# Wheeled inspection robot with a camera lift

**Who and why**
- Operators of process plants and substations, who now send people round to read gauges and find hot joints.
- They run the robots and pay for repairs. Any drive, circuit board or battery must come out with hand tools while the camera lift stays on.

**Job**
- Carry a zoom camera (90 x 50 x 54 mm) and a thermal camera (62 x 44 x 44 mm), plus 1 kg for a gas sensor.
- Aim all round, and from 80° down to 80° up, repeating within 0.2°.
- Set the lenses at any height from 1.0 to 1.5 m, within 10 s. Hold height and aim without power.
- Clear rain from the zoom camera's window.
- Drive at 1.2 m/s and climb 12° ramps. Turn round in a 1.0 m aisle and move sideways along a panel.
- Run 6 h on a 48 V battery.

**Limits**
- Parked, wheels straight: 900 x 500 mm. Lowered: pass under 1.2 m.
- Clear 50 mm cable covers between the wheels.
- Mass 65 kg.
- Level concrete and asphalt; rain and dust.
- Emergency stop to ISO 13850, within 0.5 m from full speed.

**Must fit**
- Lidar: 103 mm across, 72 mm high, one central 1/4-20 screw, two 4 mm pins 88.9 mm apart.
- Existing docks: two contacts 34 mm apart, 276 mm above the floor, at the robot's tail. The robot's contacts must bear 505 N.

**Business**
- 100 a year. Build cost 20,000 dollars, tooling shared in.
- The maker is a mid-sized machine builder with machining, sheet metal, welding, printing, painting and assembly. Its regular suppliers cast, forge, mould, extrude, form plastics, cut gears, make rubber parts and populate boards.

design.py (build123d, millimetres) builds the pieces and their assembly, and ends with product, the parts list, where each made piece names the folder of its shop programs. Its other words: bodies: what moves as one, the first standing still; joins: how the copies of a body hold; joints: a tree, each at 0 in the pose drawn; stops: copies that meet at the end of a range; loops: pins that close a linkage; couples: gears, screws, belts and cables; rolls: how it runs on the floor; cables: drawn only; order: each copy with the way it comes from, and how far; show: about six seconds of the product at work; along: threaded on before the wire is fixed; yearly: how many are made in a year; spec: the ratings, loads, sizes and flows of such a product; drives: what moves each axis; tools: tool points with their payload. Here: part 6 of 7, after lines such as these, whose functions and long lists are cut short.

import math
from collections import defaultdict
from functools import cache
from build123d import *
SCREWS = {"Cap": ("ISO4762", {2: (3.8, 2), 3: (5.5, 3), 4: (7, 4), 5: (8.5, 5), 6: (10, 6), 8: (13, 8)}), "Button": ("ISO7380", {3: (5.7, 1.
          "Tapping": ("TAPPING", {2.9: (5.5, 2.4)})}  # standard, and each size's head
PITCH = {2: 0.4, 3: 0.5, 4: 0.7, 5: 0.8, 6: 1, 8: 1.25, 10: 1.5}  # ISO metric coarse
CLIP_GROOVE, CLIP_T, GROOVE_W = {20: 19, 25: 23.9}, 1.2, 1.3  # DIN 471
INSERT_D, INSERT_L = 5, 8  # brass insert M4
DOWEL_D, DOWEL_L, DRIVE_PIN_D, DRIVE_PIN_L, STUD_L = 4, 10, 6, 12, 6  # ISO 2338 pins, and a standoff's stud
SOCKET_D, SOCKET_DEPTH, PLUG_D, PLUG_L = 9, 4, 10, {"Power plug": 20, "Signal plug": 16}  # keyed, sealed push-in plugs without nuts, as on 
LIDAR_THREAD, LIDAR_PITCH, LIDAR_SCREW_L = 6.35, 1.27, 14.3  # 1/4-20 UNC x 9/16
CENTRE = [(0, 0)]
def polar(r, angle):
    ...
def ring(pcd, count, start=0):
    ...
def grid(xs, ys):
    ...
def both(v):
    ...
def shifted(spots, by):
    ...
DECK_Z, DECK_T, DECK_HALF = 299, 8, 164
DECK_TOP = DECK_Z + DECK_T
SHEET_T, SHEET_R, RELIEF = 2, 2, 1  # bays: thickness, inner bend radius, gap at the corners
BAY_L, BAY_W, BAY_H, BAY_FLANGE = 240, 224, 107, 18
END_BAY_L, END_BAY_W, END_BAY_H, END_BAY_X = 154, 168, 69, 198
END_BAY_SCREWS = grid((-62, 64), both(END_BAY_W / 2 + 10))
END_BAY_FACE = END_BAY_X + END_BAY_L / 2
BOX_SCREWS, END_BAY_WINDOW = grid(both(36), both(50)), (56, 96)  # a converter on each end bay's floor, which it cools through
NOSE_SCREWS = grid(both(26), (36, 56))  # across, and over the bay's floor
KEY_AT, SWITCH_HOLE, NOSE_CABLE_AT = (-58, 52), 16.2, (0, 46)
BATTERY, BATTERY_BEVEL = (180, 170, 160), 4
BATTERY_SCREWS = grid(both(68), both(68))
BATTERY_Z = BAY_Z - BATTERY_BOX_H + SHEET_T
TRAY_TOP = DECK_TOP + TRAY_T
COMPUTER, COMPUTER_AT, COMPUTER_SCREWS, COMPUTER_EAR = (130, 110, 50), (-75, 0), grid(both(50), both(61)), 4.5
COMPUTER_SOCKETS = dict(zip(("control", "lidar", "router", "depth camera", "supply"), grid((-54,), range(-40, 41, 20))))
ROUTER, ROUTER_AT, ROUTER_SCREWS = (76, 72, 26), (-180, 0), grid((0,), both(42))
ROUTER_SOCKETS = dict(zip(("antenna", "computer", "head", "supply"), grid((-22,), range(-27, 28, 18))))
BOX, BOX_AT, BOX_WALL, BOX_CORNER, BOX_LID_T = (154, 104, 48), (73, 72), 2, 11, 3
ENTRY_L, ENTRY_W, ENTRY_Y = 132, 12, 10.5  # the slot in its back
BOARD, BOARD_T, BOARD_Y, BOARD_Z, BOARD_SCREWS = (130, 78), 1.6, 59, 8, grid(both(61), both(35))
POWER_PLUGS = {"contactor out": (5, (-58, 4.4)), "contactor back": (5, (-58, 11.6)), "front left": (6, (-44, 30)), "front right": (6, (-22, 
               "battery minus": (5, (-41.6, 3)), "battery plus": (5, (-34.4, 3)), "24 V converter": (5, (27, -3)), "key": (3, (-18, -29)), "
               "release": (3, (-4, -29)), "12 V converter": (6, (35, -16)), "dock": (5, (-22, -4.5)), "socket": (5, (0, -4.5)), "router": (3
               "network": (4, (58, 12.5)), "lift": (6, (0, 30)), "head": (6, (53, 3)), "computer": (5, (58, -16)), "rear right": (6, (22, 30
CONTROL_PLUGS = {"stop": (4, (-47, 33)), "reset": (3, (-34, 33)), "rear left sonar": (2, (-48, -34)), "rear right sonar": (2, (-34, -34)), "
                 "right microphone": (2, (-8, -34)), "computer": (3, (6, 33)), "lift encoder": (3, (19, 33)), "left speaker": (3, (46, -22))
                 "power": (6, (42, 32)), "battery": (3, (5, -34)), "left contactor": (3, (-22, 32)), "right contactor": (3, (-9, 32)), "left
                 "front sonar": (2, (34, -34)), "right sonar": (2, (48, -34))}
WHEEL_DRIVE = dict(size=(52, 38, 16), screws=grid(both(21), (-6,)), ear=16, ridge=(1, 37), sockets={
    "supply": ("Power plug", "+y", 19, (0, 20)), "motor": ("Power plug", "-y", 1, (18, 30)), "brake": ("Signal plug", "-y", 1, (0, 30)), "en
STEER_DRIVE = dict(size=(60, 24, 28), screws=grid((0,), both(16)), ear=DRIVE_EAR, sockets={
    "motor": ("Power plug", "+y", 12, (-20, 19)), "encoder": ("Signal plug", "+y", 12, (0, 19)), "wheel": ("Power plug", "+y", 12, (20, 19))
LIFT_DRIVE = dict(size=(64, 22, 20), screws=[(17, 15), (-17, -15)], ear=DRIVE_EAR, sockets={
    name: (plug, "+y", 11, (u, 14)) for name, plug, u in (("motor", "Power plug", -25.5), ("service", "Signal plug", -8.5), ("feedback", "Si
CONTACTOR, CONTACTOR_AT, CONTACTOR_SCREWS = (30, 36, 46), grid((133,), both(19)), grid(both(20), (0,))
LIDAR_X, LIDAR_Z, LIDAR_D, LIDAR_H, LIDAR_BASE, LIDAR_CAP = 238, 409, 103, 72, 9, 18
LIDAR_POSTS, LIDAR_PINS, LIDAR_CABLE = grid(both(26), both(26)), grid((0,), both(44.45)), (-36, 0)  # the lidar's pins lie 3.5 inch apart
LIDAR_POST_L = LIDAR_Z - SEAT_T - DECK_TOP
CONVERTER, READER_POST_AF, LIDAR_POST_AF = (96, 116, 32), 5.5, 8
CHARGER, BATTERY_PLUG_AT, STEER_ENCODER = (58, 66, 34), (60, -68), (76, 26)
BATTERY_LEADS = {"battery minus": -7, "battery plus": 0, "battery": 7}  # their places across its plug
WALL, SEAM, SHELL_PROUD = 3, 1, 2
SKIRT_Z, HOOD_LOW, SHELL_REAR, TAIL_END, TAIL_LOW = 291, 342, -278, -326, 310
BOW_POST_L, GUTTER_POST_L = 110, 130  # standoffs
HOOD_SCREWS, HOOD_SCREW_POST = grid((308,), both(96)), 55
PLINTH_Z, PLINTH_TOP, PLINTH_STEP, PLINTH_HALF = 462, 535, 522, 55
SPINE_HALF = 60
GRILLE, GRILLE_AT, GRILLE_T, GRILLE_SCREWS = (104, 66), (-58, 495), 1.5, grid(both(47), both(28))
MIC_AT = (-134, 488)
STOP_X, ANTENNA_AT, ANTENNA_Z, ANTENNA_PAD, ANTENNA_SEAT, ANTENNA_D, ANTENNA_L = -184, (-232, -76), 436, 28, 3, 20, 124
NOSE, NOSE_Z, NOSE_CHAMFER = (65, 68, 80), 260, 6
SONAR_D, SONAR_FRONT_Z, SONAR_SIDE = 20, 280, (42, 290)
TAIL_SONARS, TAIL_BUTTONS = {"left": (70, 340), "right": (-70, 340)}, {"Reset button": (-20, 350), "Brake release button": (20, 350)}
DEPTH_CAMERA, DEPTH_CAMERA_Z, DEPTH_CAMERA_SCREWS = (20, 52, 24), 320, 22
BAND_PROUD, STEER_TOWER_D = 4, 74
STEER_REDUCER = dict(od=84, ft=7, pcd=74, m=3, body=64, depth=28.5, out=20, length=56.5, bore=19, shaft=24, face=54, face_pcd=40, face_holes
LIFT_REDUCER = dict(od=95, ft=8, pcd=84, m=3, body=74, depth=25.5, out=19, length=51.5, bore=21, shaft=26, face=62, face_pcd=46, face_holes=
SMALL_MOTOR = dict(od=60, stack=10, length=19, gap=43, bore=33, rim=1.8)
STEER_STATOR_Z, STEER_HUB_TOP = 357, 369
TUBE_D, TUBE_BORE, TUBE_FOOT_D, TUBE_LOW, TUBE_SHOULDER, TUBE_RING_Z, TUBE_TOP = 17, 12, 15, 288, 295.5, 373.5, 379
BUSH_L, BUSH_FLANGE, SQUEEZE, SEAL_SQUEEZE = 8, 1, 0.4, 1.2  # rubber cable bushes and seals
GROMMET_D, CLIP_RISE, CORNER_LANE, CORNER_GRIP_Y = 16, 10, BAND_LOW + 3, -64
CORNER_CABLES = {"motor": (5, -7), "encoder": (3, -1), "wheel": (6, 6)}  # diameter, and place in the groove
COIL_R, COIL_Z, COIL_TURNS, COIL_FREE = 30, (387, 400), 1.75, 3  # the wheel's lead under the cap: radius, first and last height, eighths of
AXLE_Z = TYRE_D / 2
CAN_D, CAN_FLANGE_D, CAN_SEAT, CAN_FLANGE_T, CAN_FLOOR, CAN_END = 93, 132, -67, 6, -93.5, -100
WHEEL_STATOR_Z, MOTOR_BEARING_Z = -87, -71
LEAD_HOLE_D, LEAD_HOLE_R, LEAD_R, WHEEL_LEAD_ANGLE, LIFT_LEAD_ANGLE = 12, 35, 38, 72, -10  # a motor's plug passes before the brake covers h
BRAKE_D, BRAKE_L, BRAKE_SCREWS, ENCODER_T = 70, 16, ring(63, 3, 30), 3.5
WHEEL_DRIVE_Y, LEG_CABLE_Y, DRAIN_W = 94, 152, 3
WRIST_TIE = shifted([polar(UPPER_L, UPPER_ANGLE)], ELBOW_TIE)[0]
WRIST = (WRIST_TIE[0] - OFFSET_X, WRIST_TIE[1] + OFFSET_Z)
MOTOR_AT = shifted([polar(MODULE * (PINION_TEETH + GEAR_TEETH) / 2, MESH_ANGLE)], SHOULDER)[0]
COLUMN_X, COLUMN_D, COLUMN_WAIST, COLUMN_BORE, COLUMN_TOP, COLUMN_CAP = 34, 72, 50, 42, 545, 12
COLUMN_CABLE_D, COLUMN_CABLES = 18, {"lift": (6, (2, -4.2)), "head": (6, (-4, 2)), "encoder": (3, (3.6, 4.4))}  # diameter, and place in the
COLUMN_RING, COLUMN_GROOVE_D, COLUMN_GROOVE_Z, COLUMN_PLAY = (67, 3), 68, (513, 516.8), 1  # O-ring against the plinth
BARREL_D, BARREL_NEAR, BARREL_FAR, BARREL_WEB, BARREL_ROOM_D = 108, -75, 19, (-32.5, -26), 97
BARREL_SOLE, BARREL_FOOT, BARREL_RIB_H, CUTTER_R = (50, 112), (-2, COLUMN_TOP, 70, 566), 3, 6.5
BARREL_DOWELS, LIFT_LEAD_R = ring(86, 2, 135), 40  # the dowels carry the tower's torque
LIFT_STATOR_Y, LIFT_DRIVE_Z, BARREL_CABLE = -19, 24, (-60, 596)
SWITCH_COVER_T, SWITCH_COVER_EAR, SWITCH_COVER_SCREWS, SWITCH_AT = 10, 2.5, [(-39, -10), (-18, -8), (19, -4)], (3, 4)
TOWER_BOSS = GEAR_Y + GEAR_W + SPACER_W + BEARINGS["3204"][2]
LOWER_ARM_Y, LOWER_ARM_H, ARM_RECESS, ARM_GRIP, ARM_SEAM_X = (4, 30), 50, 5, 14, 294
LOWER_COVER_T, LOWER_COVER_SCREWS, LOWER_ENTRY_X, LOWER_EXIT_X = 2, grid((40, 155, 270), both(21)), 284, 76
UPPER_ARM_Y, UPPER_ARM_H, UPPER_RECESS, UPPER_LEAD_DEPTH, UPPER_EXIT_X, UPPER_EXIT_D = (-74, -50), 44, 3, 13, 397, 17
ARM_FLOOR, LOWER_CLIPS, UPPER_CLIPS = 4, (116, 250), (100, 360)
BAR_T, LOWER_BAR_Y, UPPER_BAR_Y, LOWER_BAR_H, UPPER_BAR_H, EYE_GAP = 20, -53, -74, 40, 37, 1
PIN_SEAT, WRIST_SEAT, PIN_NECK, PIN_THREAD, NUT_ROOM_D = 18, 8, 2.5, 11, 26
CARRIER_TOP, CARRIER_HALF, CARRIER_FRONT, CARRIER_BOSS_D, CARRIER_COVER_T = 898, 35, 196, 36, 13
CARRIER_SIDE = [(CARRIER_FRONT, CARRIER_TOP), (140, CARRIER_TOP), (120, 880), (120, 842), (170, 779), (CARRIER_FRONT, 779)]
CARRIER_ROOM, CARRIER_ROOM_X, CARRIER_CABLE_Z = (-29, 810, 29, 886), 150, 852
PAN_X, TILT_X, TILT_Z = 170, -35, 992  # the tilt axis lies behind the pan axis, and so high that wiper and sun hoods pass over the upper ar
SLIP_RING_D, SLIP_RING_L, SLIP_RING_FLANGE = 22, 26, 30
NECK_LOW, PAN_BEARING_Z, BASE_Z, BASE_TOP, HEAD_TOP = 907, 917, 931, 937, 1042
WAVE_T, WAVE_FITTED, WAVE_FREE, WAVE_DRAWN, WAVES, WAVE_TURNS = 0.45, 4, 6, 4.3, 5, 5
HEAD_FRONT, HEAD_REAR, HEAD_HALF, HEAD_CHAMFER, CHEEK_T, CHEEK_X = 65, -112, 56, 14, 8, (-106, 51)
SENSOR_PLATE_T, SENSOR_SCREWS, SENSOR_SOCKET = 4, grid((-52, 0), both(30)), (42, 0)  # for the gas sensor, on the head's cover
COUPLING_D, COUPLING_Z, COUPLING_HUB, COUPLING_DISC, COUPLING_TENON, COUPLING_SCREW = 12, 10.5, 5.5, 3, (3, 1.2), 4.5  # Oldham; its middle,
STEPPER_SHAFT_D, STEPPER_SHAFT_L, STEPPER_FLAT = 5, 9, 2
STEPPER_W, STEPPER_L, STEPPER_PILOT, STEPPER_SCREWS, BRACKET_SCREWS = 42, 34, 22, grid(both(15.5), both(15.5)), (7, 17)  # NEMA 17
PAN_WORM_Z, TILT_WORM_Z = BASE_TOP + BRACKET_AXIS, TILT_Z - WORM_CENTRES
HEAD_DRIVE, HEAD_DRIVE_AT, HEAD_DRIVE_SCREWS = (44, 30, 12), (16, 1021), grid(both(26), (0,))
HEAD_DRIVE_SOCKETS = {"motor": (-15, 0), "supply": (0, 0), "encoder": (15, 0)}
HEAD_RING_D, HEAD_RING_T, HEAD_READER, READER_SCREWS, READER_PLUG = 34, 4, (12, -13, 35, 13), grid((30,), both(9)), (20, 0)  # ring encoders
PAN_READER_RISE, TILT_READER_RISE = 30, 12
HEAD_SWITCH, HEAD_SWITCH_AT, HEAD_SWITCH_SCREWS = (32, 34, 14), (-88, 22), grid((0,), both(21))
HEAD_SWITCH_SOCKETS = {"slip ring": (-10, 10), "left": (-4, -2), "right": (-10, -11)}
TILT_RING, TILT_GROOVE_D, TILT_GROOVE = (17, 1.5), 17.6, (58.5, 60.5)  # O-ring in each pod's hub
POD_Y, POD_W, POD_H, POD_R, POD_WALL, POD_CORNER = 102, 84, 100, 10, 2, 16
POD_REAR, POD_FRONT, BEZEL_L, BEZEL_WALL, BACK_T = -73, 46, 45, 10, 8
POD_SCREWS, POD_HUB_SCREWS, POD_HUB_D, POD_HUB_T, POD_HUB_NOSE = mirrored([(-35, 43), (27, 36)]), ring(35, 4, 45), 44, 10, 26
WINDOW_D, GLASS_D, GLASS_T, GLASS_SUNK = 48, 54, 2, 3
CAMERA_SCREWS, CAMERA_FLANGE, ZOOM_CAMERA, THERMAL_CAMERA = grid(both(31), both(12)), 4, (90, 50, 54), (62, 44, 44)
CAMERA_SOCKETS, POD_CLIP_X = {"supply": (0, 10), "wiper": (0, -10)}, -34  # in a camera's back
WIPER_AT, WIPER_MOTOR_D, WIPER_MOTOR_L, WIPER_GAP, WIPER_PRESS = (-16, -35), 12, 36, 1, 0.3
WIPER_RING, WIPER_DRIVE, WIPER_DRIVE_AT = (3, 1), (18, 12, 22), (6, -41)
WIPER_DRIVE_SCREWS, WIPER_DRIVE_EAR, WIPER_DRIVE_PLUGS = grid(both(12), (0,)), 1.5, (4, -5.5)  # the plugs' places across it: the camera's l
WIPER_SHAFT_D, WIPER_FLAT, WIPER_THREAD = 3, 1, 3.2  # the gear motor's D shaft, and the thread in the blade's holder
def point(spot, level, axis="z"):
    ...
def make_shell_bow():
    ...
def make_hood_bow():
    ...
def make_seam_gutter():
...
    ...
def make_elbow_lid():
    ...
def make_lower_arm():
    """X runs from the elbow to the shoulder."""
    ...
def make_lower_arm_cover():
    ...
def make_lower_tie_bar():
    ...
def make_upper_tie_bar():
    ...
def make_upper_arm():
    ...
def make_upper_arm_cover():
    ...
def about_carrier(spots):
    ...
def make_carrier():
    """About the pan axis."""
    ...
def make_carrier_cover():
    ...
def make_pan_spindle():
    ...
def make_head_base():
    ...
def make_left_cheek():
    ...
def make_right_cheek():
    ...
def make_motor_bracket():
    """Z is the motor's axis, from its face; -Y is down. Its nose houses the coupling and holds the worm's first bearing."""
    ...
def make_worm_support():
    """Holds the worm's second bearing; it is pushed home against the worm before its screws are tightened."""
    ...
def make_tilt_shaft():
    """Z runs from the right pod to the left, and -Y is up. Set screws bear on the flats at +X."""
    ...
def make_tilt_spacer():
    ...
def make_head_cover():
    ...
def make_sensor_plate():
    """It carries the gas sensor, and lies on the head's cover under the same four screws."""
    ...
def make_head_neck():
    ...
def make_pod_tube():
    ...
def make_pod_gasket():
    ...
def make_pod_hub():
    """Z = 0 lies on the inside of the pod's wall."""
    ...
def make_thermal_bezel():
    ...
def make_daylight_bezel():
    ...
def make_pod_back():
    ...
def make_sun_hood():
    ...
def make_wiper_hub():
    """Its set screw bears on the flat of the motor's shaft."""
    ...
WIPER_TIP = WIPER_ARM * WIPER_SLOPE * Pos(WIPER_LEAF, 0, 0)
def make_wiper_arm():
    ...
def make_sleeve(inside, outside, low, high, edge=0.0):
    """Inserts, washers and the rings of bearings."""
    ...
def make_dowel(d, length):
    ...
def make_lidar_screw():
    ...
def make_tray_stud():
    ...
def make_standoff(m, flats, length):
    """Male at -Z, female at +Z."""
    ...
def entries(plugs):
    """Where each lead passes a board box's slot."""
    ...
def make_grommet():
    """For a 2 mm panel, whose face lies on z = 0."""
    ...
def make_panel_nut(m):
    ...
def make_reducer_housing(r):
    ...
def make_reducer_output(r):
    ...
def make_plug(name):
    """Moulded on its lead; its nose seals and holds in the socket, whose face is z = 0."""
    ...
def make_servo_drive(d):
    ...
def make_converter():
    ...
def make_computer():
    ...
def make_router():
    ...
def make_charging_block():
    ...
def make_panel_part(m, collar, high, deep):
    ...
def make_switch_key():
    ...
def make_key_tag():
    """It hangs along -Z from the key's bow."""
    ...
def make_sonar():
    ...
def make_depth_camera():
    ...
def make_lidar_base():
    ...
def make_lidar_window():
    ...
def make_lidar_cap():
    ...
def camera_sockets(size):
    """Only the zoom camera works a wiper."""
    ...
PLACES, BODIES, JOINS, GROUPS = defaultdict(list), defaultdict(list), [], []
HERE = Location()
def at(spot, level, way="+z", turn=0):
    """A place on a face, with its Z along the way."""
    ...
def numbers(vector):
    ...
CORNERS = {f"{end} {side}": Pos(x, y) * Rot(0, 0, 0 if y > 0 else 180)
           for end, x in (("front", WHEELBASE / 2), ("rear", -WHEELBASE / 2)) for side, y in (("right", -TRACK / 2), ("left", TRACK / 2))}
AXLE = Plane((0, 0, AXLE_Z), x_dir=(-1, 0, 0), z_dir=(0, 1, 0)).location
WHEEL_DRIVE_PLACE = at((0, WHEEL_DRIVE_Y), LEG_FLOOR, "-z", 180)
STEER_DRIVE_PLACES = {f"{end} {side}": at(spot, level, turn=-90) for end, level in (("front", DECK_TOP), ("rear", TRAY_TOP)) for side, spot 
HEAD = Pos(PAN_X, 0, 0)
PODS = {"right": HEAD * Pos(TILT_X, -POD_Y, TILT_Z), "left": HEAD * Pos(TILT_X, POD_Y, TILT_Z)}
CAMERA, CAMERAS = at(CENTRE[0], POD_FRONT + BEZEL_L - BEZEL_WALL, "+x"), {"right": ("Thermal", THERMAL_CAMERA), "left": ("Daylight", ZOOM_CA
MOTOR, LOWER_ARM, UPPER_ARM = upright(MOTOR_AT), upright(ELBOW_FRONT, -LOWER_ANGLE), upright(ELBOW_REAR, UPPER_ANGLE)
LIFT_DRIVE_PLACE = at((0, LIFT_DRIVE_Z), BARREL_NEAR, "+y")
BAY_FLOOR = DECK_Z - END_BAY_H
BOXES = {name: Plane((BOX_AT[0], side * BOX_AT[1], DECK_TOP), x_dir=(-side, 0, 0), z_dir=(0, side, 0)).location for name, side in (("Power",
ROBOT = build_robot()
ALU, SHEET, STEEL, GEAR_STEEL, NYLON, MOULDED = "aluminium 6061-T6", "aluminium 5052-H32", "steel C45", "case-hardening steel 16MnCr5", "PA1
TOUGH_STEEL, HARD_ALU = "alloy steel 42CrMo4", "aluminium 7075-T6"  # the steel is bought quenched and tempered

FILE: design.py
WHITE, SILVER, GREY, DARK, BLACK = "#f0f1f2 paint", "#9a9896 paint", "#55575a paint", "#33373c paint", "#17181a paint"
MADE = {
    "Deck plate": (ALU, BLACK), "Centre bay": (SHEET, BLACK), "Battery box": (SHEET, BLACK), "End bay": (SHEET, BLACK), "Lidar seat": (ALU, "polished aluminium"),
    "Power board": ("FR4", "green"), "Control board": ("FR4", "green"),
    "Shell": (MOULDED, WHITE), "Hood": (MOULDED, GREY), "Left side panel": (NYLON, SILVER), "Right side panel": (NYLON, SILVER), "Tail cover": (NYLON, DARK),
    "Left sill": (NYLON, WHITE), "Right sill": (NYLON, WHITE), "Plinth": (NYLON, DARK), "Grille": (SHEET, GREY), "Nose": (NYLON, BLACK),
    "Steering housing": (ALU, BLACK), "Steering cap": (MOULDED, "#33373c plastic"), "Steering rotor hub": (ALU, "aluminium"), "Cable tube": (ALU, "aluminium"), "Knuckle": (ALU, BLACK),
    "Wheel leg": (ALU, BLACK), "Hub carrier": (ALU, BLACK), "Axle": (STEEL, "blackened steel"), "Motor can": (ALU, "aluminium"), "Motor shaft": (STEEL, "blackened steel"),
    "Motor dome": (MOULDED, "#17181a plastic"), "Rim half": (SHEET, BLACK), "Wheel face": (MOULDED, "#17181a plastic"),
    "Column": (ALU, BLACK), "Barrel": (ALU, DARK), "Barrel end plate": (ALU, DARK), "Plug cover": (NYLON, DARK), "Tower": (ALU, DARK), "Tower lid": (ALU, DARK),
    "Lift rotor shaft": (STEEL, "blackened steel"), "Lift pinion": (GEAR_STEEL, "steel"), "Lift gear": (GEAR_STEEL, "steel"), "Elbow gear": (GEAR_STEEL, "steel"),
    "Shoulder shaft": (TOUGH_STEEL, "blackened steel"), "Front elbow shaft": (TOUGH_STEEL, "blackened steel"), "Rear elbow shaft": (TOUGH_STEEL, "blackened steel"),
    "Shoulder spacer": (STEEL, "steel"), "Elbow spacer": (STEEL, "steel"), "Pin spacer": (STEEL, "steel"), "Pinion shaft": (TOUGH_STEEL, "blackened steel"), "Shaft cap": (ALU, DARK),
    "Pivot pin": (TOUGH_STEEL, "blackened steel"), "Elbow pin": (TOUGH_STEEL, "blackened steel"), "Elbow case": (ALU, DARK), "Elbow lid": (ALU, DARK),
    "Lower arm": (ALU, DARK), "Lower arm cover": (SHEET, DARK), "Lower tie bar": (ALU, DARK), "Upper arm": (ALU, DARK), "Upper arm cover": (ALU, DARK), "Upper tie bar": (ALU, DARK),
    "Carrier": (ALU, DARK), "Carrier cover": (NYLON, DARK),
    "Pan spindle": (ALU, "aluminium"), "Head base": (ALU, WHITE), "Left cheek": (ALU, WHITE), "Right cheek": (ALU, WHITE), "Motor bracket": (ALU, "aluminium"), "Worm support": (ALU, "aluminium"),
    "Tilt shaft": (HARD_ALU, "aluminium"), "Tilt spacer": (ALU, "aluminium"), "Head cover": (NYLON, WHITE), "Head neck": (NYLON, WHITE),
    "Pod tube": (ALU, WHITE), "Pod hub": (ALU, "aluminium"), "Thermal bezel": (ALU, GREY), "Daylight bezel": (ALU, GREY), "Pod back": (ALU, GREY),
    "Sun hood": (SHEET, WHITE), "Wiper arm": ("stainless spring steel 301", "stainless steel"),
    "Shoulder pin": (TOUGH_STEEL, "blackened steel"), "Board box": (ALU, "aluminium"), "Board box lid": (SHEET, "aluminium"), "Board box gasket": ("foam", "black rubber"), "Pod gasket": ("rubber", "black rubber"),
    "Shell bow": (NYLON, "white plastic"), "Hood bow": (NYLON, "white plastic"), "Seam gutter": (NYLON, "black plastic"), "Side block": (NYLON, "white plastic"),
    "Dome gasket": ("foam", "black rubber"), "Service tray": (ALU, "aluminium"), "Wiper hub": (ALU, "aluminium"), "Sensor plate": (ALU, WHITE),
    "Worm": (TOUGH_STEEL, "steel"), "Worm wheel": ("phosphor bronze", "bronze"),
}


def threads(m, spots, a, b, pitch=None, male=False, axis="z"):
    return [{"male": male, "d": m, "pitch": pitch or PITCH[m], "from": numbers(point(s, a, axis)), "to": numbers(point(s, b, axis))} for s in spots]


def unit(name, material, parts):
    """The pieces of one bought unit: {piece: (grams, finish, *threads)}."""
    return {piece: {"bought": name, "material": material, "finish": finish, "grams": grams, **({"threads": sum(tapped_holes, [])} if tapped_holes else {})}
            for piece, (grams, finish, *tapped_holes) in parts.items()}


def reducer(kind, name, r, grams):
    low = r["out"] + 1 - r["length"]
    return unit(f"strain wave reducer, hollow unit {name}", "alloy steel", {
        f"{kind} reducer housing": (grams[0], "grey steel"),
        f"{kind} reducer output": (grams[1], "bright steel", threads(r["face_m"], ring(r["face_pcd"], r["face_holes"]), r["out"], r["out"] - r["face_thread"])),
        f"{kind} reducer input": (grams[2], "bright steel", threads(3, reducer_screws(r["end_pcd"]), low, low + 4.5))})


def frameless(size, name, grams):
    return unit(f"frameless servo motor kit {name}, 48 V", "steel", {f"{size} motor {part}": entry for part, entry in zip(("stator", "windings", "rotor"), zip(grams, ("steel", "copper", "nickel")))})


def screw_entry(name):
    kind, _, size = name.split()
    return {"bought": f"{'ISO4026' if kind == 'Set' else SCREWS[kind][0]} {size.lstrip('M') if kind == 'Tapping' else size}", "finish": "blackened steel"}


def panel_thread(m):
    return threads(m, CENTRE, -12, -0.5, 1, True)


BOUGHT = {
    **{name: screw_entry(name) for name in PLACES if " screw " in name},
    **{name: {"bought": f"BEARING {name.split()[1]}"} for name in PLACES if name.startswith("Bearing") and name.split()[1] not in ("NA4905", "3204")},
    **unit("needle roller bearing NA4905-2RS, 25 x 42 x 18, C0 24 kN", "bearing steel 100Cr6", {"Bearing NA4905 inner ring": (30, "steel"), "Bearing NA4905 outer ring": (60, "steel")}),
    **unit("double-row angular contact ball bearing 3204-2RS, 20 x 47 x 20.6, C0 12 kN", "bearing steel 100Cr6", {"Bearing 3204 inner ring": (50, "steel"), "Bearing 3204 outer ring": (110, "steel")}),
    "Long dowel": {"bought": "ISO2338 4x16"}, "Long pin": {"bought": "ISO2338 6x20"}, "Nut M10": {"bought": "ISO4032 M10"}, "Washer M10": {"bought": "ISO7089 M10"},
    **{f"O-ring {inside}": {"bought": f"ORING {inside}x{cord}"} for inside, cord in (COLUMN_RING, TILT_RING, WIPER_RING)},
    **unit("hardened dowel pin ISO 8734 8 x 20", "bearing steel 100Cr6", {"Stop pin": (7.8, "steel")}),
    "Wave spring": {"bought": f"crest-to-crest wave spring 25.3 x 28.5 x {WAVE_T}, {WAVE_TURNS} turns, free height {WAVE_FREE}, 75 N/mm, 150 N at {WAVE_FITTED} high", "material": "spring steel",
                    "finish": "blackened steel", "grams": 2.4, "flexible": True},
    **unit("shoulder screw DIN 923 M5 x 4", "steel", {"Tray stud": (4, "zinc steel", threads(5, CENTRE, 0, -STUD_L, male=True))}),
    **unit("moulded push-in plug 10 mm, keyed, 3 poles of 20 A (30 A peak) and 6 of 2 A, 60 V, IP66", "rubber", {"Power plug": (4, "black rubber")}),
    **unit("moulded push-in plug 10 mm, keyed, 8 poles of 2 A, 60 V, IP66", "rubber", {"Signal plug": (2.5, "black rubber")}),
    "Insert M4": {"bought": "INSERT M4x8"}, "Clinch nut M5": {"bought": "CLINCH M5"}, "Dowel": {"bought": "ISO2338 4x10"}, "Drive pin": {"bought": "ISO2338 6x12"},
    **unit("socket cap screw 1/4-20 UNC x 9/16", "steel", {"Lidar screw": (6, "blackened steel", threads(LIDAR_THREAD, CENTRE, 0, -LIDAR_SCREW_L, LIDAR_PITCH, True))}),
    **{f"Circlip {d}": {"bought": f"shaft circlip DIN 471 {d} x 1.2, groove {CLIP_GROOVE[d]} x 1.3", "material": "spring steel", "finish": "blackened steel", "grams": 1.6, "flexible": True} for d in CLIP_GROOVE},
    **unit("self-adhesive rubber buffer strip 84 x 16 x 12", "rubber", {"Rest pad": (19, "black rubber")}),
    **unit("self-adhesive EPDM sealing tape 8 x 1", "rubber", {"Head seal": (2, "black rubber")}),
    **unit("rotary shaft seal 25 x 37 x 7, type A, nbr", "rubber", {"Shaft seal": (9, "black rubber")}),
    **unit("nylon spacer 3.2 x 7 x 2", "PA6", {"Hood spacer": (0.1, "white plastic")}),
    **{name: entry for length in (PAN_READER_RISE, TILT_READER_RISE) for name, entry in unit(f"hexagon standoff M3 x {length}, male-female, 5.5 across flats, aluminium", "aluminium", {
        f"Reader standoff {length}": (round(length / 14, 1), "aluminium", threads(3, CENTRE, 0, -STUD_L, male=True), threads(3, CENTRE, length, length - 6.6))}).items()},
    **unit("hexagon standoff M5 x 95, male-female, 8 across flats, aluminium", "aluminium", {"Lidar standoff": (14, "aluminium", threads(5, CENTRE, 0, -STUD_L, male=True), threads(5, CENTRE, LIDAR_POST_L, LIDAR_POST_L - 11))}),
    **{name: entry for length in (HOOD_SCREW_POST, BOW_POST_L, GUTTER_POST_L) for name, entry in unit(f"hexagon standoff M4 x {length}, male-female, 7 across flats, aluminium", "aluminium", {
        f"Cover standoff {length}": (round(length / 9), "aluminium", threads(4, CENTRE, 0, -STUD_L, male=True), threads(4, CENTRE, length, length - 8.8))}).items()},
    **unit("slit rubber cable bush 12 x 8", "rubber", {"Cable bush 12": (0.5, "black rubber")}),
    **unit("slit rubber cable bush 14 x 8", "rubber", {"Cable bush 14": (0.6, "black rubber")}),
    **unit("slit rubber cable bush 17 x 8", "rubber", {"Cable bush 17": (0.7, "black rubber")}),
    **unit("split rubber grommet 22 x 10, for cables of 3, 5 and 6 mm", "rubber", {"Split grommet": (1.6, "black rubber")}),
    **unit("split rubber grommet 12 x 8 without flange, for a 6 mm cable", "rubber", {"Tube seal": (1, "black rubber")}),
    **unit("slit rubber cable grommet 12 x 8, for a 6 mm cable", "rubber", {"Cable seal 6": (1, "black rubber")}),
    **unit("split rubber grommet 18 x 8, for cables of 3, 6 and 6 mm", "rubber", {"Column seal": (2, "black rubber")}),
    **unit("slit rubber multiple cable grommet 138 x 12 x 8, 20 ways", "rubber", {"Power entry strip": (12, "black rubber")}),
    **unit("slit rubber multiple cable grommet 138 x 12 x 8, 17 ways", "rubber", {"Control entry strip": (14, "black rubber")}),
    "Grommet": {"bought": "rubber grommet for a 16 mm hole, 16 x 12, 2 mm panel", "material": "rubber", "finish": "black rubber", "grams": 1.4, "flexible": True},
    **unit("self-adhesive cable clip 6 mm", "PA6", {"Cable clip": (1, "black plastic")}),
    **unit("panel nut M12 x 1", "brass", {"Socket nut M12": (2, "nickel", threads(12, CENTRE, 0, 3, 1))}),
    **unit("panel nut M16 x 1", "brass", {"Panel nut M16": (3, "nickel", threads(16, CENTRE, 0, 3, 1))}),
    **unit("solid tyre 10 x 2.75, non-marking", "rubber", {"Tyre": (1450, "#b4b6ba rubber")}),
    **reducer("Steering", "17, 50 to 1, 16 N m, bore 19", STEER_REDUCER, (680, 200, 120)),
    **reducer("Lift", "20, 160 to 1, 40 N m, bore 21", LIFT_REDUCER, (938, 276, 120)),
    **frameless("Small", "60 x 10, bore 33, 0.5 N m, Hall sensors", (68, 35, 54)),
    **frameless("Large", "85 x 13, bore 51, 1.4 N m", (164, 84, 120)),
    **unit("planetary gearbox kit 76 x 20, stepped planets, 9 to 1, 25 N m", "alloy steel", {"Planetary ring": (240, "grey steel"), "Planetary carrier": (210, "steel"), "Planetary sun": (5, "steel")}),
    **unit("slim spring-applied brake 2 N m, 48 V 10 W, bore 8, 70 x 16", "steel", {"Brake body": (330, "zinc steel"), "Brake disc": (30, "black")}),
    **unit("magnetic shaft-end encoder 70 mm, 14 bit, 5 V", "aluminium", {"Motor encoder": (26, "black"), "Encoder magnet": (0.4, "nickel")}),
    **unit("absolute magnetic shaft-end encoder 70 mm, 17 bit, 5 V", "aluminium", {"Lift encoder": (60, DARK), "Lift encoder plug": (4, "nickel")}),
    **unit("absolute magnetic ring encoder 29 mm, bore 15, 17 bit, 5 V", "FR4", {"Steering encoder reader": (8, "green"), "Steering encoder ring": (8, "black")}),
    **unit("absolute magnetic ring encoder 34 mm, bore 20, 17 bit, 5 V", "FR4", {"Head encoder reader": (3, "green"), "Head encoder ring": (10, "black")}),
    **unit("potted servo drive 52 x 38 x 37, 48 V, 15 A, 30 A peak, CAN, safe stop 1 input, safe brake output with release input", "aluminium", {"Wheel drive": (90, "black")}),
    **unit("potted servo drive 60 x 24 x 28, 48 V, 15 A, 30 A peak, CAN, safe stop 1 input, supply looped through, IP65", "aluminium", {"Steering drive": (70, "black")}),
    **unit("potted servo drive 64 x 22 x 20, 48 V, 15 A, 30 A peak, CAN, safe stop 1 input, safe brake output", "aluminium", {"Lift drive": (50, "black")}),
    **unit("sealed DC contactor 60 V 60 A, magnetic blow-out, 12 V coil with suppressor, mirror contact", "PA6", {"Contactor": (110, "black plastic")}),
    **unit("miniature Ethernet switch, 3 ports, 12 V 1 W, passes the supply on to two", "aluminium", {"Ethernet switch": (22, "black")}),
    **unit("DC motor position drive 12 V 1 A, with current limit and a plug for the motor", "ABS", {"Wiper drive": (6, "black plastic")}),
    **unit("closed-loop stepper drive 24 V, 2 A, CAN, with an input for an absolute encoder", "aluminium", {"Stepper drive": (30, "black")}),
    **unit("NEMA stepper motor 17, 42 x 34, short D shaft 5 x 9, 0.26 N m, with encoder", "steel", {"Stepper motor": (230, "black", threads(3, STEPPER_SCREWS, 0, -4.5)), "Stepper shaft": (5.8, "steel")}),
    **unit("Oldham coupling 12 x 14, bores 5 and 5, 1 N m", "aluminium", {"Coupling hub": (1.4, "aluminium", threads(3, [(0, COUPLING_SCREW)], COUPLING_D / 2, STEPPER_SHAFT_D / 2, axis="x"))}),
    **unit("Oldham coupling 12 x 14, bores 5 and 5, 1 N m", "acetal (POM)", {"Coupling disc": (0.4, "black plastic")}),
    **unit("micro planetary gear motor 12 mm, 12 V, 30 rpm, 0.06 N m, with encoder", "steel", {"Wiper motor": (16, "steel"), "Wiper shaft": (0.9, "steel")}),
    **unit("wiper blade 54 mm, steel back with M2 holder", "stainless steel 304", {"Wiper blade": (3, "stainless steel", [{
        "male": False, "d": 2, "pitch": PITCH[2], "from": numbers(WIPER_TIP.position), "to": numbers((WIPER_TIP * Pos(0, 0, -WIPER_THREAD)).position)}])}),
    **unit("wiper blade 54 mm, steel back with M2 holder", "rubber", {"Wiper rubber": (0.2, "black rubber")}),
    **unit("capsule slip ring 22 mm, 18 ways, 2 A, with Ethernet", "PC", {"Slip ring": (20, "black plastic"), "Slip ring rotor": (4, "black plastic")}),
    **unit("zoom block camera 30x, 12 V 5 W, Ethernet, wiper output", "aluminium", {"Daylight camera": (280, "black")}),
    **unit("thermal camera core 640 x 512, 12 V 3 W, Ethernet", "aluminium", {"Thermal camera": (180, "black")}),
    **unit("stepped glass window 54 x 5", "glass", {"Daylight window": (25, "clear")}),
    **unit("germanium window 54 x 2, coated", "glass", {"Thermal window": (24, "#6b4a1c glass")}),
    **unit("lidar, 16 lines, 103 x 72, 12 V 8 W, Ethernet", "aluminium", {"Lidar base": (230, "aluminium", threads(LIDAR_THREAD, CENTRE, 0, LIDAR_BASE - 1, LIDAR_PITCH)), "Lidar window": (480, "#0d4f78 plastic"), "Lidar cap": (120, WHITE)}),
    **unit("depth camera 52 x 24, USB, 5 V 2 W", "aluminium", {"Depth camera": (50, "black", threads(3, grid(both(DEPTH_CAMERA_SCREWS), (0,)), 0, -5))}),
    **unit("ultrasonic sensor 20 mm, 5 V", "ABS", {"Sonar": (8, "black plastic")}),
    **unit("loudspeaker 54 x 18, 8 ohm, 5 W", "steel", {"Speaker": (60, "black")}),
    **unit("electret microphone 6 mm, with flange", "aluminium", {"Microphone": (1, "black")}),
    **unit("rod antenna 2.4 and 5 GHz, M12 stud", "ABS", {"Antenna": (45, "white plastic", threads(12, CENTRE, -ANTENNA_SEAT - 8, -0.5, 1, True))}),
    **unit("fanless computer 12 V 40 W, with CAN, IP65", "aluminium", {"Computer": (900, "black")}),
    **unit("wireless router with Ethernet switch, 12 V 6 W, IP65", "aluminium", {"Router": (220, "black")}),
    **unit("potted DC-DC converter 48 V to 24 V, 10 A, IP67", "aluminium", {"Converter 24 V": (520, "black", threads(4, BOX_SCREWS, 0, 9))}),
    **unit("potted DC-DC converter 48 V to 12 V, 10 A, remote on, IP67", "aluminium", {"Converter 12 V": (520, "black", threads(4, BOX_SCREWS, 0, 9))}),
    **unit("LiFePO4 battery pack 48 V 20 Ah, 60 A, with protection board, thermistor and charge counter on CAN, IP65", "steel", {"Battery": (8600, "black", threads(6, BATTERY_SCREWS, 0, 12))}),
    **unit("charging contact block, 2 poles, 60 V 20 A", "PA6", {"Charging block": (140, "black plastic", threads(4, shifted(NOSE_SCREWS, (0, -NOSE_CABLE_AT[1])), 0, 10))}),
    **unit("charging socket 16 mm, 2 poles, 10 A, with cap", "brass", {"Charging socket": (18, "nickel", panel_thread(16))}),
    **unit("service socket M12, 5 poles, with cap", "brass", {"Service socket": (10, "nickel", panel_thread(12))}),
    **unit("emergency stop button 16 mm, 24 mm head, twist release, 2 NC", "PA6", {"Stop button body": (10, "black plastic", panel_thread(16)), "Stop button head": (6, "#e03048 plastic")}),
    **unit("push button 16 mm, 1 NO, 24 V 2 A, IP65", "brass", {"Reset button": (14, "nickel", panel_thread(16))}),
    **unit("push button 16 mm, 1 NO, 60 V DC 2 A, IP65", "brass", {"Brake release button": (14, "nickel", panel_thread(16))}),
    **unit("key switch 16 mm, 1 NO, 60 V 2 A, with key and tag", "zinc", {"Key switch": (22, "chrome", panel_thread(16)), "Switch key": (5, "nickel"), "Key tag": (3, "#eee8d8 plastic")}),
}


def planned_threads():
    """The pivot pins' threads, and those in the carrier that two of them go into."""
    start = lambda pin: -pin_shank(pin) - PIN_NECK
    return {**{pin: threads(10, CENTRE, start(pin), start(pin) - PIN_THREAD, male=True) for pin in PINS},
            "Carrier": threads(10, about_carrier([WRIST, WRIST_TIE]), UPPER_BAR_Y + BAR_T + EYE_GAP + WRIST_SEAT, CARRIER_ROOM[0], axis="y")}


def made_entry(name):
    material, finish = MADE[name]
    planned = planned_threads().get(name)
    return {"folder": name.lower().replace(" ", "_"), "material": material, "finish": finish, **({"threads": planned} if planned else {})}


CABLES, BEND = [], 3.15  # a bend's radius, in cable diameters
COMPUTER_TOP, ROUTER_TOP, UNDER_DECK = TRAY_TOP + COMPUTER[2], TRAY_TOP + ROUTER[2], DECK_Z - 6.5
CONVERTER_TOP = BAY_FLOOR + SHEET_T + CONVERTER[2]


def run(body, d, points, frame=HERE):
    """Straights and bends through corner points, as places and directions on one body."""
    spots = [(frame * Pos(*p)).position for p in points]
    ways = [(b - a).normalized() for a, b in zip(spots, spots[1:])]
    through = [(spots[0], ways[0])]
    for corner, before, after in zip(spots[1:], ways, ways[1:]):
        reach = max(1, BEND * d * math.tan(math.radians(before.get_angle(after)) / 2))
        through += [(corner - before * reach, before), (corner + after * reach, after)]
    through.append((spots[-1], ways[-1]))
    return [[body, numbers(spot), numbers(way)] for k, (spot, way) in enumerate(through) if k == 0 or (spot - through[k - 1][0]).length > 1]


def cable(d, *runs, finish="black rubber"):
    CABLES.append({"d": d, "finish": finish, "through": [place for body, points, *frame in runs for place in run(body, d, points, *frame)]})


def wire(d, *points, body="chassis", frame=HERE, finish="black rubber"):
    cable(d, (body, points, frame), finish=finish)


def from_box(box, plugs, name):
    """From a plug on a board, round and out through the slot, to where the lead can bend again."""
    (d, (u, v)), x = plugs[name], entries(plugs)[name]
    apex = BOX[2] - 14 + 1.25 * d
    corners = [(u, BOARD_Y + v, BOARD_Z + BOARD_T), (u, BOARD_Y + v, apex), (x, ENTRY_Y, apex), (x, ENTRY_Y, -BEND * d - 1)]
    return [tuple((BOXES[box] * Pos(*corner)).position) for corner in corners]


def rising(box, plugs, name, z):
    """Out of a board box and up to the level that the cable runs at."""
    *inside, (x, y, low) = from_box(box, plugs, name)
    return [*inside, (x, y, low), (x, y, z)]


def to_column(box, plugs, name, foot):
    """Out of a board box, down through the deck's window, and under the deck to the column's foot."""
    *inside, (x, y, z) = from_box(box, plugs, name)
    side = math.copysign(1, y)
    return [*inside, (x, side * 61, z), (foot[0], side * 45, UNDER_DECK), (*foot, UNDER_DECK)]


def down_to(centre, spot, z, top):
    (place,) = shifted([spot], centre)
    return (*place, z), (*place, top)


def computer(name, z):
    return down_to(COMPUTER_AT, COMPUTER_SOCKETS[name], z, COMPUTER_TOP)


def router(name, z):
    return down_to(ROUTER_AT, ROUTER_SOCKETS[name], z, ROUTER_TOP)


def power(name, z):
    return rising("Power", POWER_PLUGS, name, z)


def control(name, z):
    return rising("Control", CONTROL_PLUGS, name, z)


def tail_of(place, outlets, name, beyond=0):
    """Where a lead leaves its plug, or a point further on in line with it."""
    plug, way, level, spot = outlets[name]
    return tuple((place * at(spot, level, way) * Pos(0, 0, PLUG_L[plug] + beyond)).position)


def coil(leg, frame):
    """The wheel's lead lies loose in a coil under the cap, which winds up and opens as the leg steers; its end swings out, and curls down into the cable tube."""
    (low, high), steps, r, slope = COIL_Z, round(8 * COIL_TURNS), BEND * CORNER_CABLES["wheel"][0], 60
    place = lambda body, where, spot, way: [body, numbers((where * Pos(*spot)).position), numbers((where * Pos(*way)).position - where.position)]
    rise, (up, out) = (high - low) / (steps + 1), polar(1, slope)
    turns = [place("chassis", frame * Rot(0, 0, 45 * k), (COIL_R + 3 * (k == 0), 0, low + rise * (k + 1)), (0, 1, 0)) for k in range(steps - COIL_FREE + 1)]
    centre = Vector(r * (out - up), -r)
    angle = math.degrees(math.atan2(centre.Y, centre.X))
    curl = [((*polar(centre.length + r, angle), high), (*polar(1, angle + 90), 0)), ((centre.X + r, -r, high), (0, 1, 0)),
            ((r * (1 - up), 0, high - r * up), (-out, 0, -up)), ((0, 0, high - r * (up + out)), (0, 0, -1))]
    return [*turns, *[place(leg, frame * Rot(0, 0, 45 * steps - angle), *stage) for stage in curl]]

def wire_corner(name, frame, level):
    leg, riser, axis, outlets = f"{name} leg", -STEER_TOWER_D / 2 - 6, AXLE_Z + LEG_CABLE_Y, STEER_DRIVE["sockets"]
    x, y, z = tail_of(STEER_DRIVE_PLACES[name], outlets, "supply")
    wire(6, *power(name, level), *([(-20, 60, level), (-215, 60, level)] if x < 0 else []), (x, y, max(level, z + 20)), (x, y, z))

    def into_cap(lead, top):
        start, off = tail_of(frame.inverse() * STEER_DRIVE_PLACES[name], outlets, lead), CORNER_CABLES[lead][1]
        return [start, (off, start[1], CORNER_LANE), (off, riser, CORNER_LANE), (off, riser, top)]

    end = tail_of(AXLE * WHEEL_DRIVE_PLACE, WHEEL_DRIVE["sockets"], "supply")
    down = [(0, 0, TUBE_TOP - 2 * BUSH_L), (0, 1.5, axis), (0, end[1], axis), end]
    CABLES.append({"d": 6, "finish": "black rubber", "through": [*run("chassis", 6, [*into_cap("wheel", COIL_Z[0]), (21, -31, COIL_Z[0])], frame), *coil(leg, frame), *run(leg, 6, down, frame)]})
    wire(5, *into_cap("motor", 377), (CORNER_CABLES["motor"][1], -23, STEER_STATOR_Z + 17), frame=frame)
    wire(3, *into_cap("encoder", 381), (20, -20, 381), (20, -6, 381), frame=frame)
    hub, plug = dict(body=leg, frame=frame * AXLE), lambda lead, beyond=0: tail_of(WHEEL_DRIVE_PLACE, WHEEL_DRIVE["sockets"], lead, beyond)
    hole, knee = polar(LEAD_R, WHEEL_LEAD_ANGLE), plug("motor", 16)
    wire(5, plug("motor"), knee, (*knee[:2], -116), (*hole, -116), (*hole, WHEEL_STATOR_Z - 5.5), **hub)
    for lead, angle, z in (("brake", 90, CAN_END - 6), ("encoder", 50, CAN_END - BRAKE_L - ENCODER_T / 2)):
        knee = plug(lead, 26)
        wire(3, plug(lead), knee, (1.5 * knee[0], knee[1] - 4, z), (*polar(BRAKE_D / 2, angle), z), **hub)


def wire_lift():
    top, (side, high) = BARREL_FOOT[3], BARREL_CABLE
    supply, head, encoder = [shifted([spot], (COLUMN_X, 0))[0] for _, spot in COLUMN_CABLES.values()]
    plug, hole = lambda lead, beyond=0: tail_of(LIFT_DRIVE_PLACE, LIFT_DRIVE["sockets"], lead, beyond), polar(LIFT_LEAD_R, LIFT_LEAD_ANGLE)
    loop = [(-37, side, high - MOTOR_AT[1]), (-18, -70, -28), (24, -70, -28), plug("supply")]
    rise = lambda foot, spot: [(*foot, 340), (*spot, 500)]
    wire(6, *to_column("Power", POWER_PLUGS, "lift", (38, 4)), *rise((38, 4), supply), (*supply, 636), (14, side, 636), (14, side, high),
         *[tuple((MOTOR * Pos(*spot)).position) for spot in loop])
    wire(3, *to_column("Control", CONTROL_PLUGS, "lift encoder", (39, -6))[:3], *from_box("Control", CONTROL_PLUGS, "lift encoder")[3:], (62, -50, UNDER_DECK), (36, -40, UNDER_DECK), (36, -6, UNDER_DECK),
         (36, -6, 320), (47, 0, 400), (*encoder, 500), (*encoder, 580), (0, 24, 580), (0, TOWER_BOSS + 4.5, 580), (13.3, TOWER_BOSS + 4.5, 624.7))
    coil_end = polar(SMALL_MOTOR["od"] / 2 - SMALL_MOTOR["rim"], LIFT_LEAD_ANGLE)
    wire(5, plug("motor"), plug("motor", 30), (35, -59, -37), (hole[0], -59, hole[1]), (hole[0], BARREL_WEB[0] + 3, hole[1]), (coil_end[0], LIFT_STATOR_Y - 3.5, coil_end[1]), frame=MOTOR)
    wire(3, plug("feedback"), plug("feedback", 24), (-12, -64, -24), (-12, BARREL_WEB[0] - BRAKE_L - ENCODER_T, -24), frame=MOTOR)  # motor encoder
    wire(3, plug("feedback"), plug("feedback", 12), (11, -65, -46), (11, -41, -46), (8, -41, -34), frame=MOTOR)  # brake
    wire(2, plug("service"), plug("service", 16), (SWITCH_AT[0], -69, -17), (SWITCH_AT[0], -69, SWITCH_AT[1] - 5), frame=MOTOR)
    # The head's cable has a loop at the shoulder and at the wrist that pays out when the lift is raised; at the elbow its span only shortens.
    lower, upper, cover = LOWER_ARM_Y[0] + ARM_FLOOR + CLIP_RISE, UPPER_ARM_Y[1] - ARM_FLOOR - CLIP_RISE, UPPER_ARM_Y[0] - 4
    x, leave, out = head[0], LOWER_EXIT_X - 1.5, UPPER_EXIT_X + 3
    cable(6, ("chassis", [*to_column("Power", POWER_PLUGS, "head", (30, 4)), *rise((30, 4), head), (*head, top + 40), (x - 39, 8, top + 40), (x - 39, 10, top + 1), (x - 78, 16, top + 1), (x - 78, lower, top + 26)]),
          ("lower arm", [(LOWER_ENTRY_X, lower, -32), (LOWER_ENTRY_X, lower, 0), (leave, lower, 0), (leave, lower + 39, 0), (leave - 30, lower + 39, 0)], LOWER_ARM),
          ("upper arm", [(0, 22, 0), (0, cover, 0), (44, cover, 0), (80, upper, 0), (out, upper, 0), (out, 30, 0), (out + 36, 30, 0)], UPPER_ARM),
          ("carrier", [(CARRIER_SIDE[2][0] - 8, 0, CARRIER_CABLE_Z), (PAN_X, 0, CARRIER_CABLE_Z), (PAN_X, 0, CARRIER_TOP - SLIP_RING_L)]))


def wire_head():
    start, inner, switch, inside = CARRIER_TOP + 9, HEAD_HALF - CHEEK_T - HEAD_DRIVE[2], BASE_TOP + HEAD_SWITCH[2], dict(body="head", frame=HEAD)
    plug = {name: HEAD_DRIVE_AT[0] + u for name, (u, _) in HEAD_DRIVE_SOCKETS.items()}
    z, port = HEAD_DRIVE_AT[1], {name: shifted([spot], HEAD_SWITCH_AT)[0] for name, spot in HEAD_SWITCH_SOCKETS.items()}
    for sign in (1, -1):
        wire(3, (1.5, 2 * sign, start), (1.5, 2 * sign, 985), (plug["supply"], 6 * sign, z), (plug["supply"], sign * inner, z), **inside)
    wire(4, (plug["motor"], inner, z), (plug["motor"], 22, z), (-25, 22, z + 10), (-56, 32, z + 10), (-56, 32, PAN_WORM_Z + STEPPER_W / 2), **inside)
    wire(4, (plug["motor"], -inner, z), (plug["motor"], -23, z), (-82, -23, z), (-82, -23, TILT_WORM_Z + STEPPER_W / 2), **inside)
    top = BASE_TOP + PAN_READER_RISE + BOARD_T + 5
    wire(2, (*READER_PLUG, top), (*READER_PLUG, 990), (plug["encoder"], 16, z), (plug["encoder"], inner, z), **inside)
    lane, low = -inner - 3, TILT_Z - READER_PLUG[0]
    wire(2, (TILT_X + 5, lane, low), (-4, lane, low), (plug["encoder"], -20, 995), (plug["encoder"], -20, z), (plug["encoder"], -inner, z), **inside)
    wire(3, (-2, 0, start), (-2, 0, 1013), (-50, -4, 1013), (*port["slip ring"], 1013), (*port["slip ring"], switch), **inside)
    # The gas sensor's lead lies in a loop, so that the cover can be lifted off with its socket.
    front = SENSOR_SOCKET[0]
    wire(2, (3.1, 0, start), (3.1, 0, 978), (front, -30, 978), (front, -30, 955), (front, 30, 955), (front, 30, 1008), (*SENSOR_SOCKET, 1008), (*SENSOR_SOCKET, HEAD_TOP - 14), **inside)
    # Each camera's lead arches loosely from the switch into the tilt shaft's slot, turns aft over the pod's hub, and loops round to the camera's back.
    for side, sign, lane in (("left", 1, 20), ("right", -1, 10)):
        x, y, z = tail_of(HEAD.inverse() * PODS[side] * CAMERA, camera_sockets(CAMERAS[side][1]), "supply")
        wall, clip = POD_Y + POD_WALL - POD_W / 2, TILT_X + POD_CLIP_X
        over, held = sign * (wall + POD_HUB_T + 2.5), sign * (wall + CLIP_RISE + 1)
        way = [(TILT_X + 2.5, over, TILT_Z), (clip + 8, held, TILT_Z), (clip - 26, held, TILT_Z), (clip - 26, y, z), (x, y, z)]
        cable(3, ("head", [(*port[side], switch), (*port[side], 1005)], HEAD), ("pods", [(TILT_X, lane, TILT_Z + 16), (TILT_X, lane, TILT_Z), *way], HEAD))
    (y, floor), back, pod = WIPER_DRIVE_AT, POD_FRONT + BEZEL_L - BEZEL_WALL - WIPER_DRIVE[2], dict(body="pods", frame=PODS["left"])
    supply, lane = (y + across for across in WIPER_DRIVE_PLUGS)
    start, knee = (tail_of(CAMERA, camera_sockets(ZOOM_CAMERA), "wiper", beyond) for beyond in (0, 12))
    wire(3, start, knee, (knee[0], supply, floor), (back, supply, floor), **pod)
    tail = POD_FRONT + BEZEL_L - GLASS_SUNK - WIPER_MOTOR_L
    wire(2, (back - 5, lane, floor), (POD_FRONT - 8, lane, floor), (POD_FRONT - 8, *WIPER_AT), (tail, *WIPER_AT), **pod)


def wire_body():
    key, hole, nose, red = (KEY_AT[0], BAY_FLOOR + KEY_AT[1]), BAY_FLOOR + NOSE_CABLE_AT[1], END_BAY_FACE + NOSE[0], dict(finish="red rubber")
    for (name, off), (box, plugs), finish in zip(BATTERY_LEADS.items(), (*[("Power", POWER_PLUGS)] * 2, ("Control", CONTROL_PLUGS)), ("black rubber", "red rubber", "grey rubber")):
        (*inside, (x, y, z)), across, plug = from_box(box, plugs, name), BATTERY_PLUG_AT[1] + off, BATTERY_Z + BATTERY[2] + 4.5
        loop = [(x, y, 215)] if y > 0 else [(x, y + 12, 300), (x, y + 12, 280), (x, 40, 260), (x, 40, 215)]  # to lower the battery by
        wire(plugs[name][0], *inside, (x, y, z), *loop, (x, across, 215), (x, across, plug), (BATTERY_PLUG_AT[0], across, plug), finish=finish)
    (right, left), stud = CONTACTOR_AT, DECK_TOP + CONTACTOR[2] + 6
    wire(5, *power("contactor out", 376), *down_to(left, (8, 0), 376, stud), **red)
    wire(5, *reversed(down_to(left, (-8, 0), 376, stud)), *down_to(right, (-8, 0), 376, stud), **red)
    wire(5, *power("contactor back", 384), *down_to(right, (8, 0), 384, stud), **red)
    for name, (x, y), lane in (("left", left, 90), ("right", right, 106)):
        wire(3, *control(f"{name} contactor", 345), (lane, -45, 345), (lane, y / 2, 345), (x - CONTACTOR[0] / 2, y / 2, 345))
    wire(5, *power("24 V converter", 365), (72, 4, 365), (228, 4, 365), (228, 4, CONVERTER_TOP))
    wire(3, *power("key", 416), (90, -46, 416), (160, -46, 416), (160, -46, 342), (235, key[0], 342), (235, *key), (END_BAY_FACE - 22, *key))
    wire(6, *power("control", 424), *reversed(control("power", 424)))
    wire(3, *power("release", 440), (-20, 40, 440), (-200, 30, 415), (-280, 20, 350), (TAIL_END + 22, *TAIL_BUTTONS["Brake release button"]))
    wire(5, *power("dock", 433), (-20, 46, 433), (-178, 74, 420), (-178, 74, hole), (-235, 0, hole), (-END_BAY_FACE, 0, hole), **red)
    wire(5, *power("socket", 426), (-20, 50, 426), (-168, 74, 412), (-168, 74, key[1] - 12), (-225, -key[0], key[1]), (16 - END_BAY_FACE, -key[0], key[1]), **red)
    wire(3, *power("router", 419), (-20, 54, 419), *router("supply", 390))
    wire(4, *power("network", 412), (-20, 54, 412), *router("head", 396), finish="grey rubber")
    wire(6, *power("12 V converter", 404), (-20, 54, 404), (-157, 77, 404), (-157, 77, CONVERTER_TOP - 16), (-157, CONVERTER[1] / 2, CONVERTER_TOP - 16))
    wire(5, *power("computer", 394), *computer("supply", 394))
    wire(3, *control("computer", 378), *computer("control", 388))
    wire(5, *reversed(computer("router", 394)), *router("computer", 394), finish="grey rubber")
    wire(3, (*ANTENNA_AT, ANTENNA_Z - ANTENNA_SEAT - 8), (*ANTENNA_AT, 366), *router("antenna", 366))
    wire(4, *control("stop", 408), (-110, -5, 408), (-110, -5, 478), (STOP_X, 0, 478), (STOP_X, 0, PLINTH_TOP - 30))
    wire(3, *control("reset", 400), (-20, -55, 400), (-200, -50, 400), (-280, -20, 350), (TAIL_END + 22, *TAIL_BUTTONS["Reset button"]))
    wire(4, (113, -BAY_W / 2, 278), (113, -142, 278), (140, -130, 286), (END_BAY_X + END_BAY_SCREWS[0][0], END_BAY_SCREWS[0][1], DECK_Z - 7), finish="#58c020 rubber")
    wire(6, (LIDAR_X + LIDAR_CABLE[0], 0, LIDAR_Z), (LIDAR_X + LIDAR_CABLE[0], 0, 376.5), (195, -53, 376.5), (20, -48, 376.5), *computer("lidar", 398), finish="grey rubber")
    wire(4, (nose - WALL - DEPTH_CAMERA[0], 12, DEPTH_CAMERA_Z), (230, 14, DEPTH_CAMERA_Z), (195, 14, 350), (165, 42, 362), (120, 42, 370), (20, 38, 370), *computer("depth camera", 392))
    for name, sign in (("left", 1), ("front", 0), ("right", -1)):
        x, lane = END_BAY_FACE + SONAR_SIDE[0], 3 * sign - 1
        start = [(x, sign * (NOSE[1] / 2 - 15), SONAR_SIDE[1]), (x, lane, SONAR_SIDE[1]), (x - 24, lane, hole)] if sign else [(nose - 14, lane, hole)]
        wire(2, *start, (250, lane, hole), (250, lane - 4, 337), (154 - lane, lane - 4, 337), (154 - lane, lane - 52, 337), *reversed(control(f"{name} sonar", 337)))
    for name, (y, z) in TAIL_SONARS.items():
        level = 386 + y / 35
        wire(2, *control(f"rear {name} sonar", level), (-150, -62, level), (-280, y, 360), (-295, y, z), (TAIL_END + 14, y, z))
    for name, sign in (("left", 1), ("right", -1)):
        (x, z), (u, v) = GRILLE_AT, MIC_AT
        wire(3, (x, sign * (PLINTH_HALF - 18), z), (x, sign * 15, z), (x, sign * 15, 436 + 3 * sign), (-10, -45, 436 + 3 * sign), *reversed(control(f"{name} speaker", 436 + 3 * sign)))
        wire(2, (u, sign * (SPINE_HALF - 7), v), (u, sign * 24, v), (u + 16, sign * 24, v), (u + 16, sign * 24, 422 + 2 * sign), (-10, -52, 422 + 2 * sign), *reversed(control(f"{name} microphone", 422 + 2 * sign)))


for corner, level in zip(CORNERS.items(), (400, 392, 386, 378)):
    wire_corner(*corner, level)
wire_lift()
wire_head()
wire_body()


def copies(name, piece):
    return [place * piece for place in PLACES[name]]


if __name__ == "__main__":
    assembly = Compound(children=[
        *copies("Deck plate", make_deck_plate()),  # Deck plate
        *copies("Board box", make_board_box()),  # Board box
        *copies("Board box lid", make_board_box_lid()),  # Board box lid
        *copies("Board box gasket", make_board_box_gasket()),  # Board box gasket
        *copies("Power board", make_power_board()),  # Power board
        *copies("Control board", make_control_board()),  # Control board
        *copies("Lidar seat", make_lidar_seat()),  # Lidar seat
        *copies("End bay", make_end_bay()),  # End bay
        *copies("Nose", make_nose()),  # Nose
        *copies("Steering rotor hub", make_steering_rotor_hub()),  # Steering rotor hub
        *copies("Knuckle", make_knuckle()),  # Knuckle
        *copies("Cable tube", make_cable_tube()),  # Cable tube
        *copies("Steering housing", make_steering_housing()),  # Steering housing
        *copies("Steering cap", make_steering_cap()),  # Steering cap
        *copies("Hub carrier", make_hub_carrier()),  # Hub carrier
        *copies("Axle", make_axle()),  # Axle
        *copies("Motor shaft", make_motor_shaft()),  # Motor shaft
        *copies("Motor can", make_motor_can()),  # Motor can
        *copies("Wheel leg", make_wheel_leg()),  # Wheel leg
        *copies("Motor dome", make_motor_dome()),  # Motor dome
        *copies("Hood", make_hood()),  # Hood
        *copies("Plinth", make_plinth()),  # Plinth
        *copies("Grille", make_grille()),  # Grille
        *copies("Shell", make_shell()),  # Shell
        *copies("Shell bow", make_shell_bow()),  # Shell bow
        *copies("Hood bow", make_hood_bow()),  # Hood bow
        *copies("Seam gutter", make_seam_gutter()),  # Seam gutter
        *copies("Side block", make_side_block()),  # Side block
        *copies("Tail cover", make_tail_cover()),  # Tail cover
        *copies("Right side panel", make_right_side_panel()),  # Right side panel
        *copies("Left side panel", make_left_side_panel()),  # Left side panel
        *copies("Lift rotor shaft", make_lift_rotor_shaft()),  # Lift rotor shaft
        *copies("Tower", make_tower()),  # Tower
        *copies("Tower lid", make_tower_lid()),  # Tower lid
        *copies("Barrel", make_barrel()),  # Barrel
        *copies("Barrel end plate", make_barrel_end_plate()),  # Barrel end plate
        *copies("Plug cover", make_plug_cover()),  # Plug cover
        *copies("Pinion shaft", make_pinion_shaft()),  # Pinion shaft
        *copies("Lift pinion", make_lift_pinion()),  # Lift pinion
        *copies("Shoulder shaft", make_shoulder_shaft()),  # Shoulder shaft
        *copies("Shoulder spacer", make_shoulder_spacer()),  # Shoulder spacer
        *copies("Lift gear", make_lift_gear()),  # Lift gear
        *copies("Elbow spacer", make_elbow_spacer()),  # Elbow spacer
        *copies("Column", make_column()),  # Column
        *copies("Lower arm", make_lower_arm()),  # Lower arm
        *copies("Lower arm cover", make_lower_arm_cover()),  # Lower arm cover
        *copies("Elbow case", make_elbow_case()),  # Elbow case
        *copies("Elbow lid", make_elbow_lid()),  # Elbow lid
        *copies("Rear elbow shaft", make_rear_elbow_shaft()),  # Rear elbow shaft
        *copies("Elbow gear", make_elbow_gear()),  # Elbow gear
        *copies("Front elbow shaft", make_front_elbow_shaft()),  # Front elbow shaft
        *copies("Shaft cap", make_shaft_cap()),  # Shaft cap
        *copies("Pin spacer", make_pin_spacer()),  # Pin spacer
        *copies("Lower tie bar", make_lower_tie_bar()),  # Lower tie bar
        *copies("Shoulder pin", make_shoulder_pin()),  # Shoulder pin
        *copies("Pivot pin", make_pivot_pin()),  # Pivot pin
        *copies("Upper arm", make_upper_arm()),  # Upper arm
        *copies("Upper arm cover", make_upper_arm_cover()),  # Upper arm cover
        *copies("Upper tie bar", make_upper_tie_bar()),  # Upper tie bar
        *copies("Elbow pin", make_elbow_pin()),  # Elbow pin
        *copies("Carrier", make_carrier()),  # Carrier
        *copies("Pan spindle", make_pan_spindle()),  # Pan spindle
        *copies("Carrier cover", make_carrier_cover()),  # Carrier cover
        *copies("Head base", make_head_base()),  # Head base
        *copies("Motor bracket", make_motor_bracket()),  # Motor bracket
        *copies("Worm support", make_worm_support()),  # Worm support
        *copies("Left cheek", make_left_cheek()),  # Left cheek
        *copies("Right cheek", make_right_cheek()),  # Right cheek
        *copies("Tilt shaft", make_tilt_shaft()),  # Tilt shaft
        *copies("Tilt spacer", make_tilt_spacer()),  # Tilt spacer
        *copies("Head neck", make_head_neck()),  # Head neck
        *copies("Head cover", make_head_cover()),  # Head cover
        *copies("Pod tube", make_pod_tube()),  # Pod tube
        *copies("Pod hub", make_pod_hub()),  # Pod hub
        *copies("Pod gasket", make_pod_gasket()),  # Pod gasket
        *copies("Thermal bezel", make_thermal_bezel()),  # Thermal bezel
        *copies("Pod back", make_pod_back()),  # Pod back
        *copies("Sun hood", make_sun_hood()),  # Sun hood
        *copies("Daylight bezel", make_daylight_bezel()),  # Daylight bezel
        *copies("Wiper arm", make_wiper_arm()),  # Wiper arm
        *copies("Centre bay", make_centre_bay()),  # Centre bay
        *copies("Battery box", make_battery_box()),  # Battery box
        *copies("Right sill", make_right_sill()),  # Right sill
        *copies("Left sill", make_left_sill()),  # Left sill
        *copies("Rim half", make_rim_half()),  # Rim half
        *copies("Wheel face", make_wheel_face()),  # Wheel face
        *copies("Dome gasket", make_dome_gasket()),  # Dome gasket
        *copies("Service tray", make_service_tray()),  # Service tray
        *copies("Wiper hub", make_wiper_hub()),  # Wiper hub
        *copies("Sensor plate", make_sensor_plate()),  # Sensor plate
        *copies("Wheel drive", make_servo_drive(WHEEL_DRIVE)),  # Wheel drive
        *copies("Steering drive", make_servo_drive(STEER_DRIVE)),  # Steering drive
        *copies("Lift drive", make_servo_drive(LIFT_DRIVE)),  # Lift drive
        *copies("Power plug", make_plug("Power plug")),  # Power plug
        *copies("Signal plug", make_plug("Signal plug")),  # Signal plug
        *copies("Tray stud", make_tray_stud()),  # Tray stud
        *copies("Computer", make_computer()),  # Computer
        *copies("Router", make_router()),  # Router
        *copies("Dowel", make_dowel(DOWEL_D, DOWEL_L)),  # Dowel
        *copies("Lidar base", make_lidar_base()),  # Lidar base
        *copies("Lidar window", make_lidar_window()),  # Lidar window
        *copies("Lidar cap", make_lidar_cap()),  # Lidar cap
        *copies("Lidar screw", make_lidar_screw()),  # Lidar screw
        *copies("Lidar standoff", make_standoff(5, LIDAR_POST_AF, LIDAR_POST_L)),  # Lidar standoff
        *copies("Grommet", make_grommet()),  # Grommet
        *copies("Insert M4", make_sleeve(4, INSERT_D, -INSERT_L, 0)),  # Insert M4
        *copies("Depth camera", make_depth_camera()),  # Depth camera
        *copies("Sonar", make_sonar()),  # Sonar
        *copies("Key switch", make_panel_part(16, 20, 4, 22)),  # Key switch
        *copies("Switch key", make_switch_key()),  # Switch key
        *copies("Key tag", make_key_tag()),  # Key tag
        *copies("Panel nut M16", make_panel_nut(16)),  # Panel nut M16
        *copies("Converter 24 V", make_converter()),  # Converter 24 V
        *copies("Charging block", make_charging_block()),  # Charging block
        *copies("Charging socket", make_panel_part(16, 20, 9, 16)),  # Charging socket
        *copies("Converter 12 V", make_converter()),  # Converter 12 V
        *copies("Steering reducer housing", make_reducer_housing(STEER_REDUCER)),  # Steering reducer housing
        *copies("Steering reducer output", make_reducer_output(STEER_REDUCER)),  # Steering reducer output
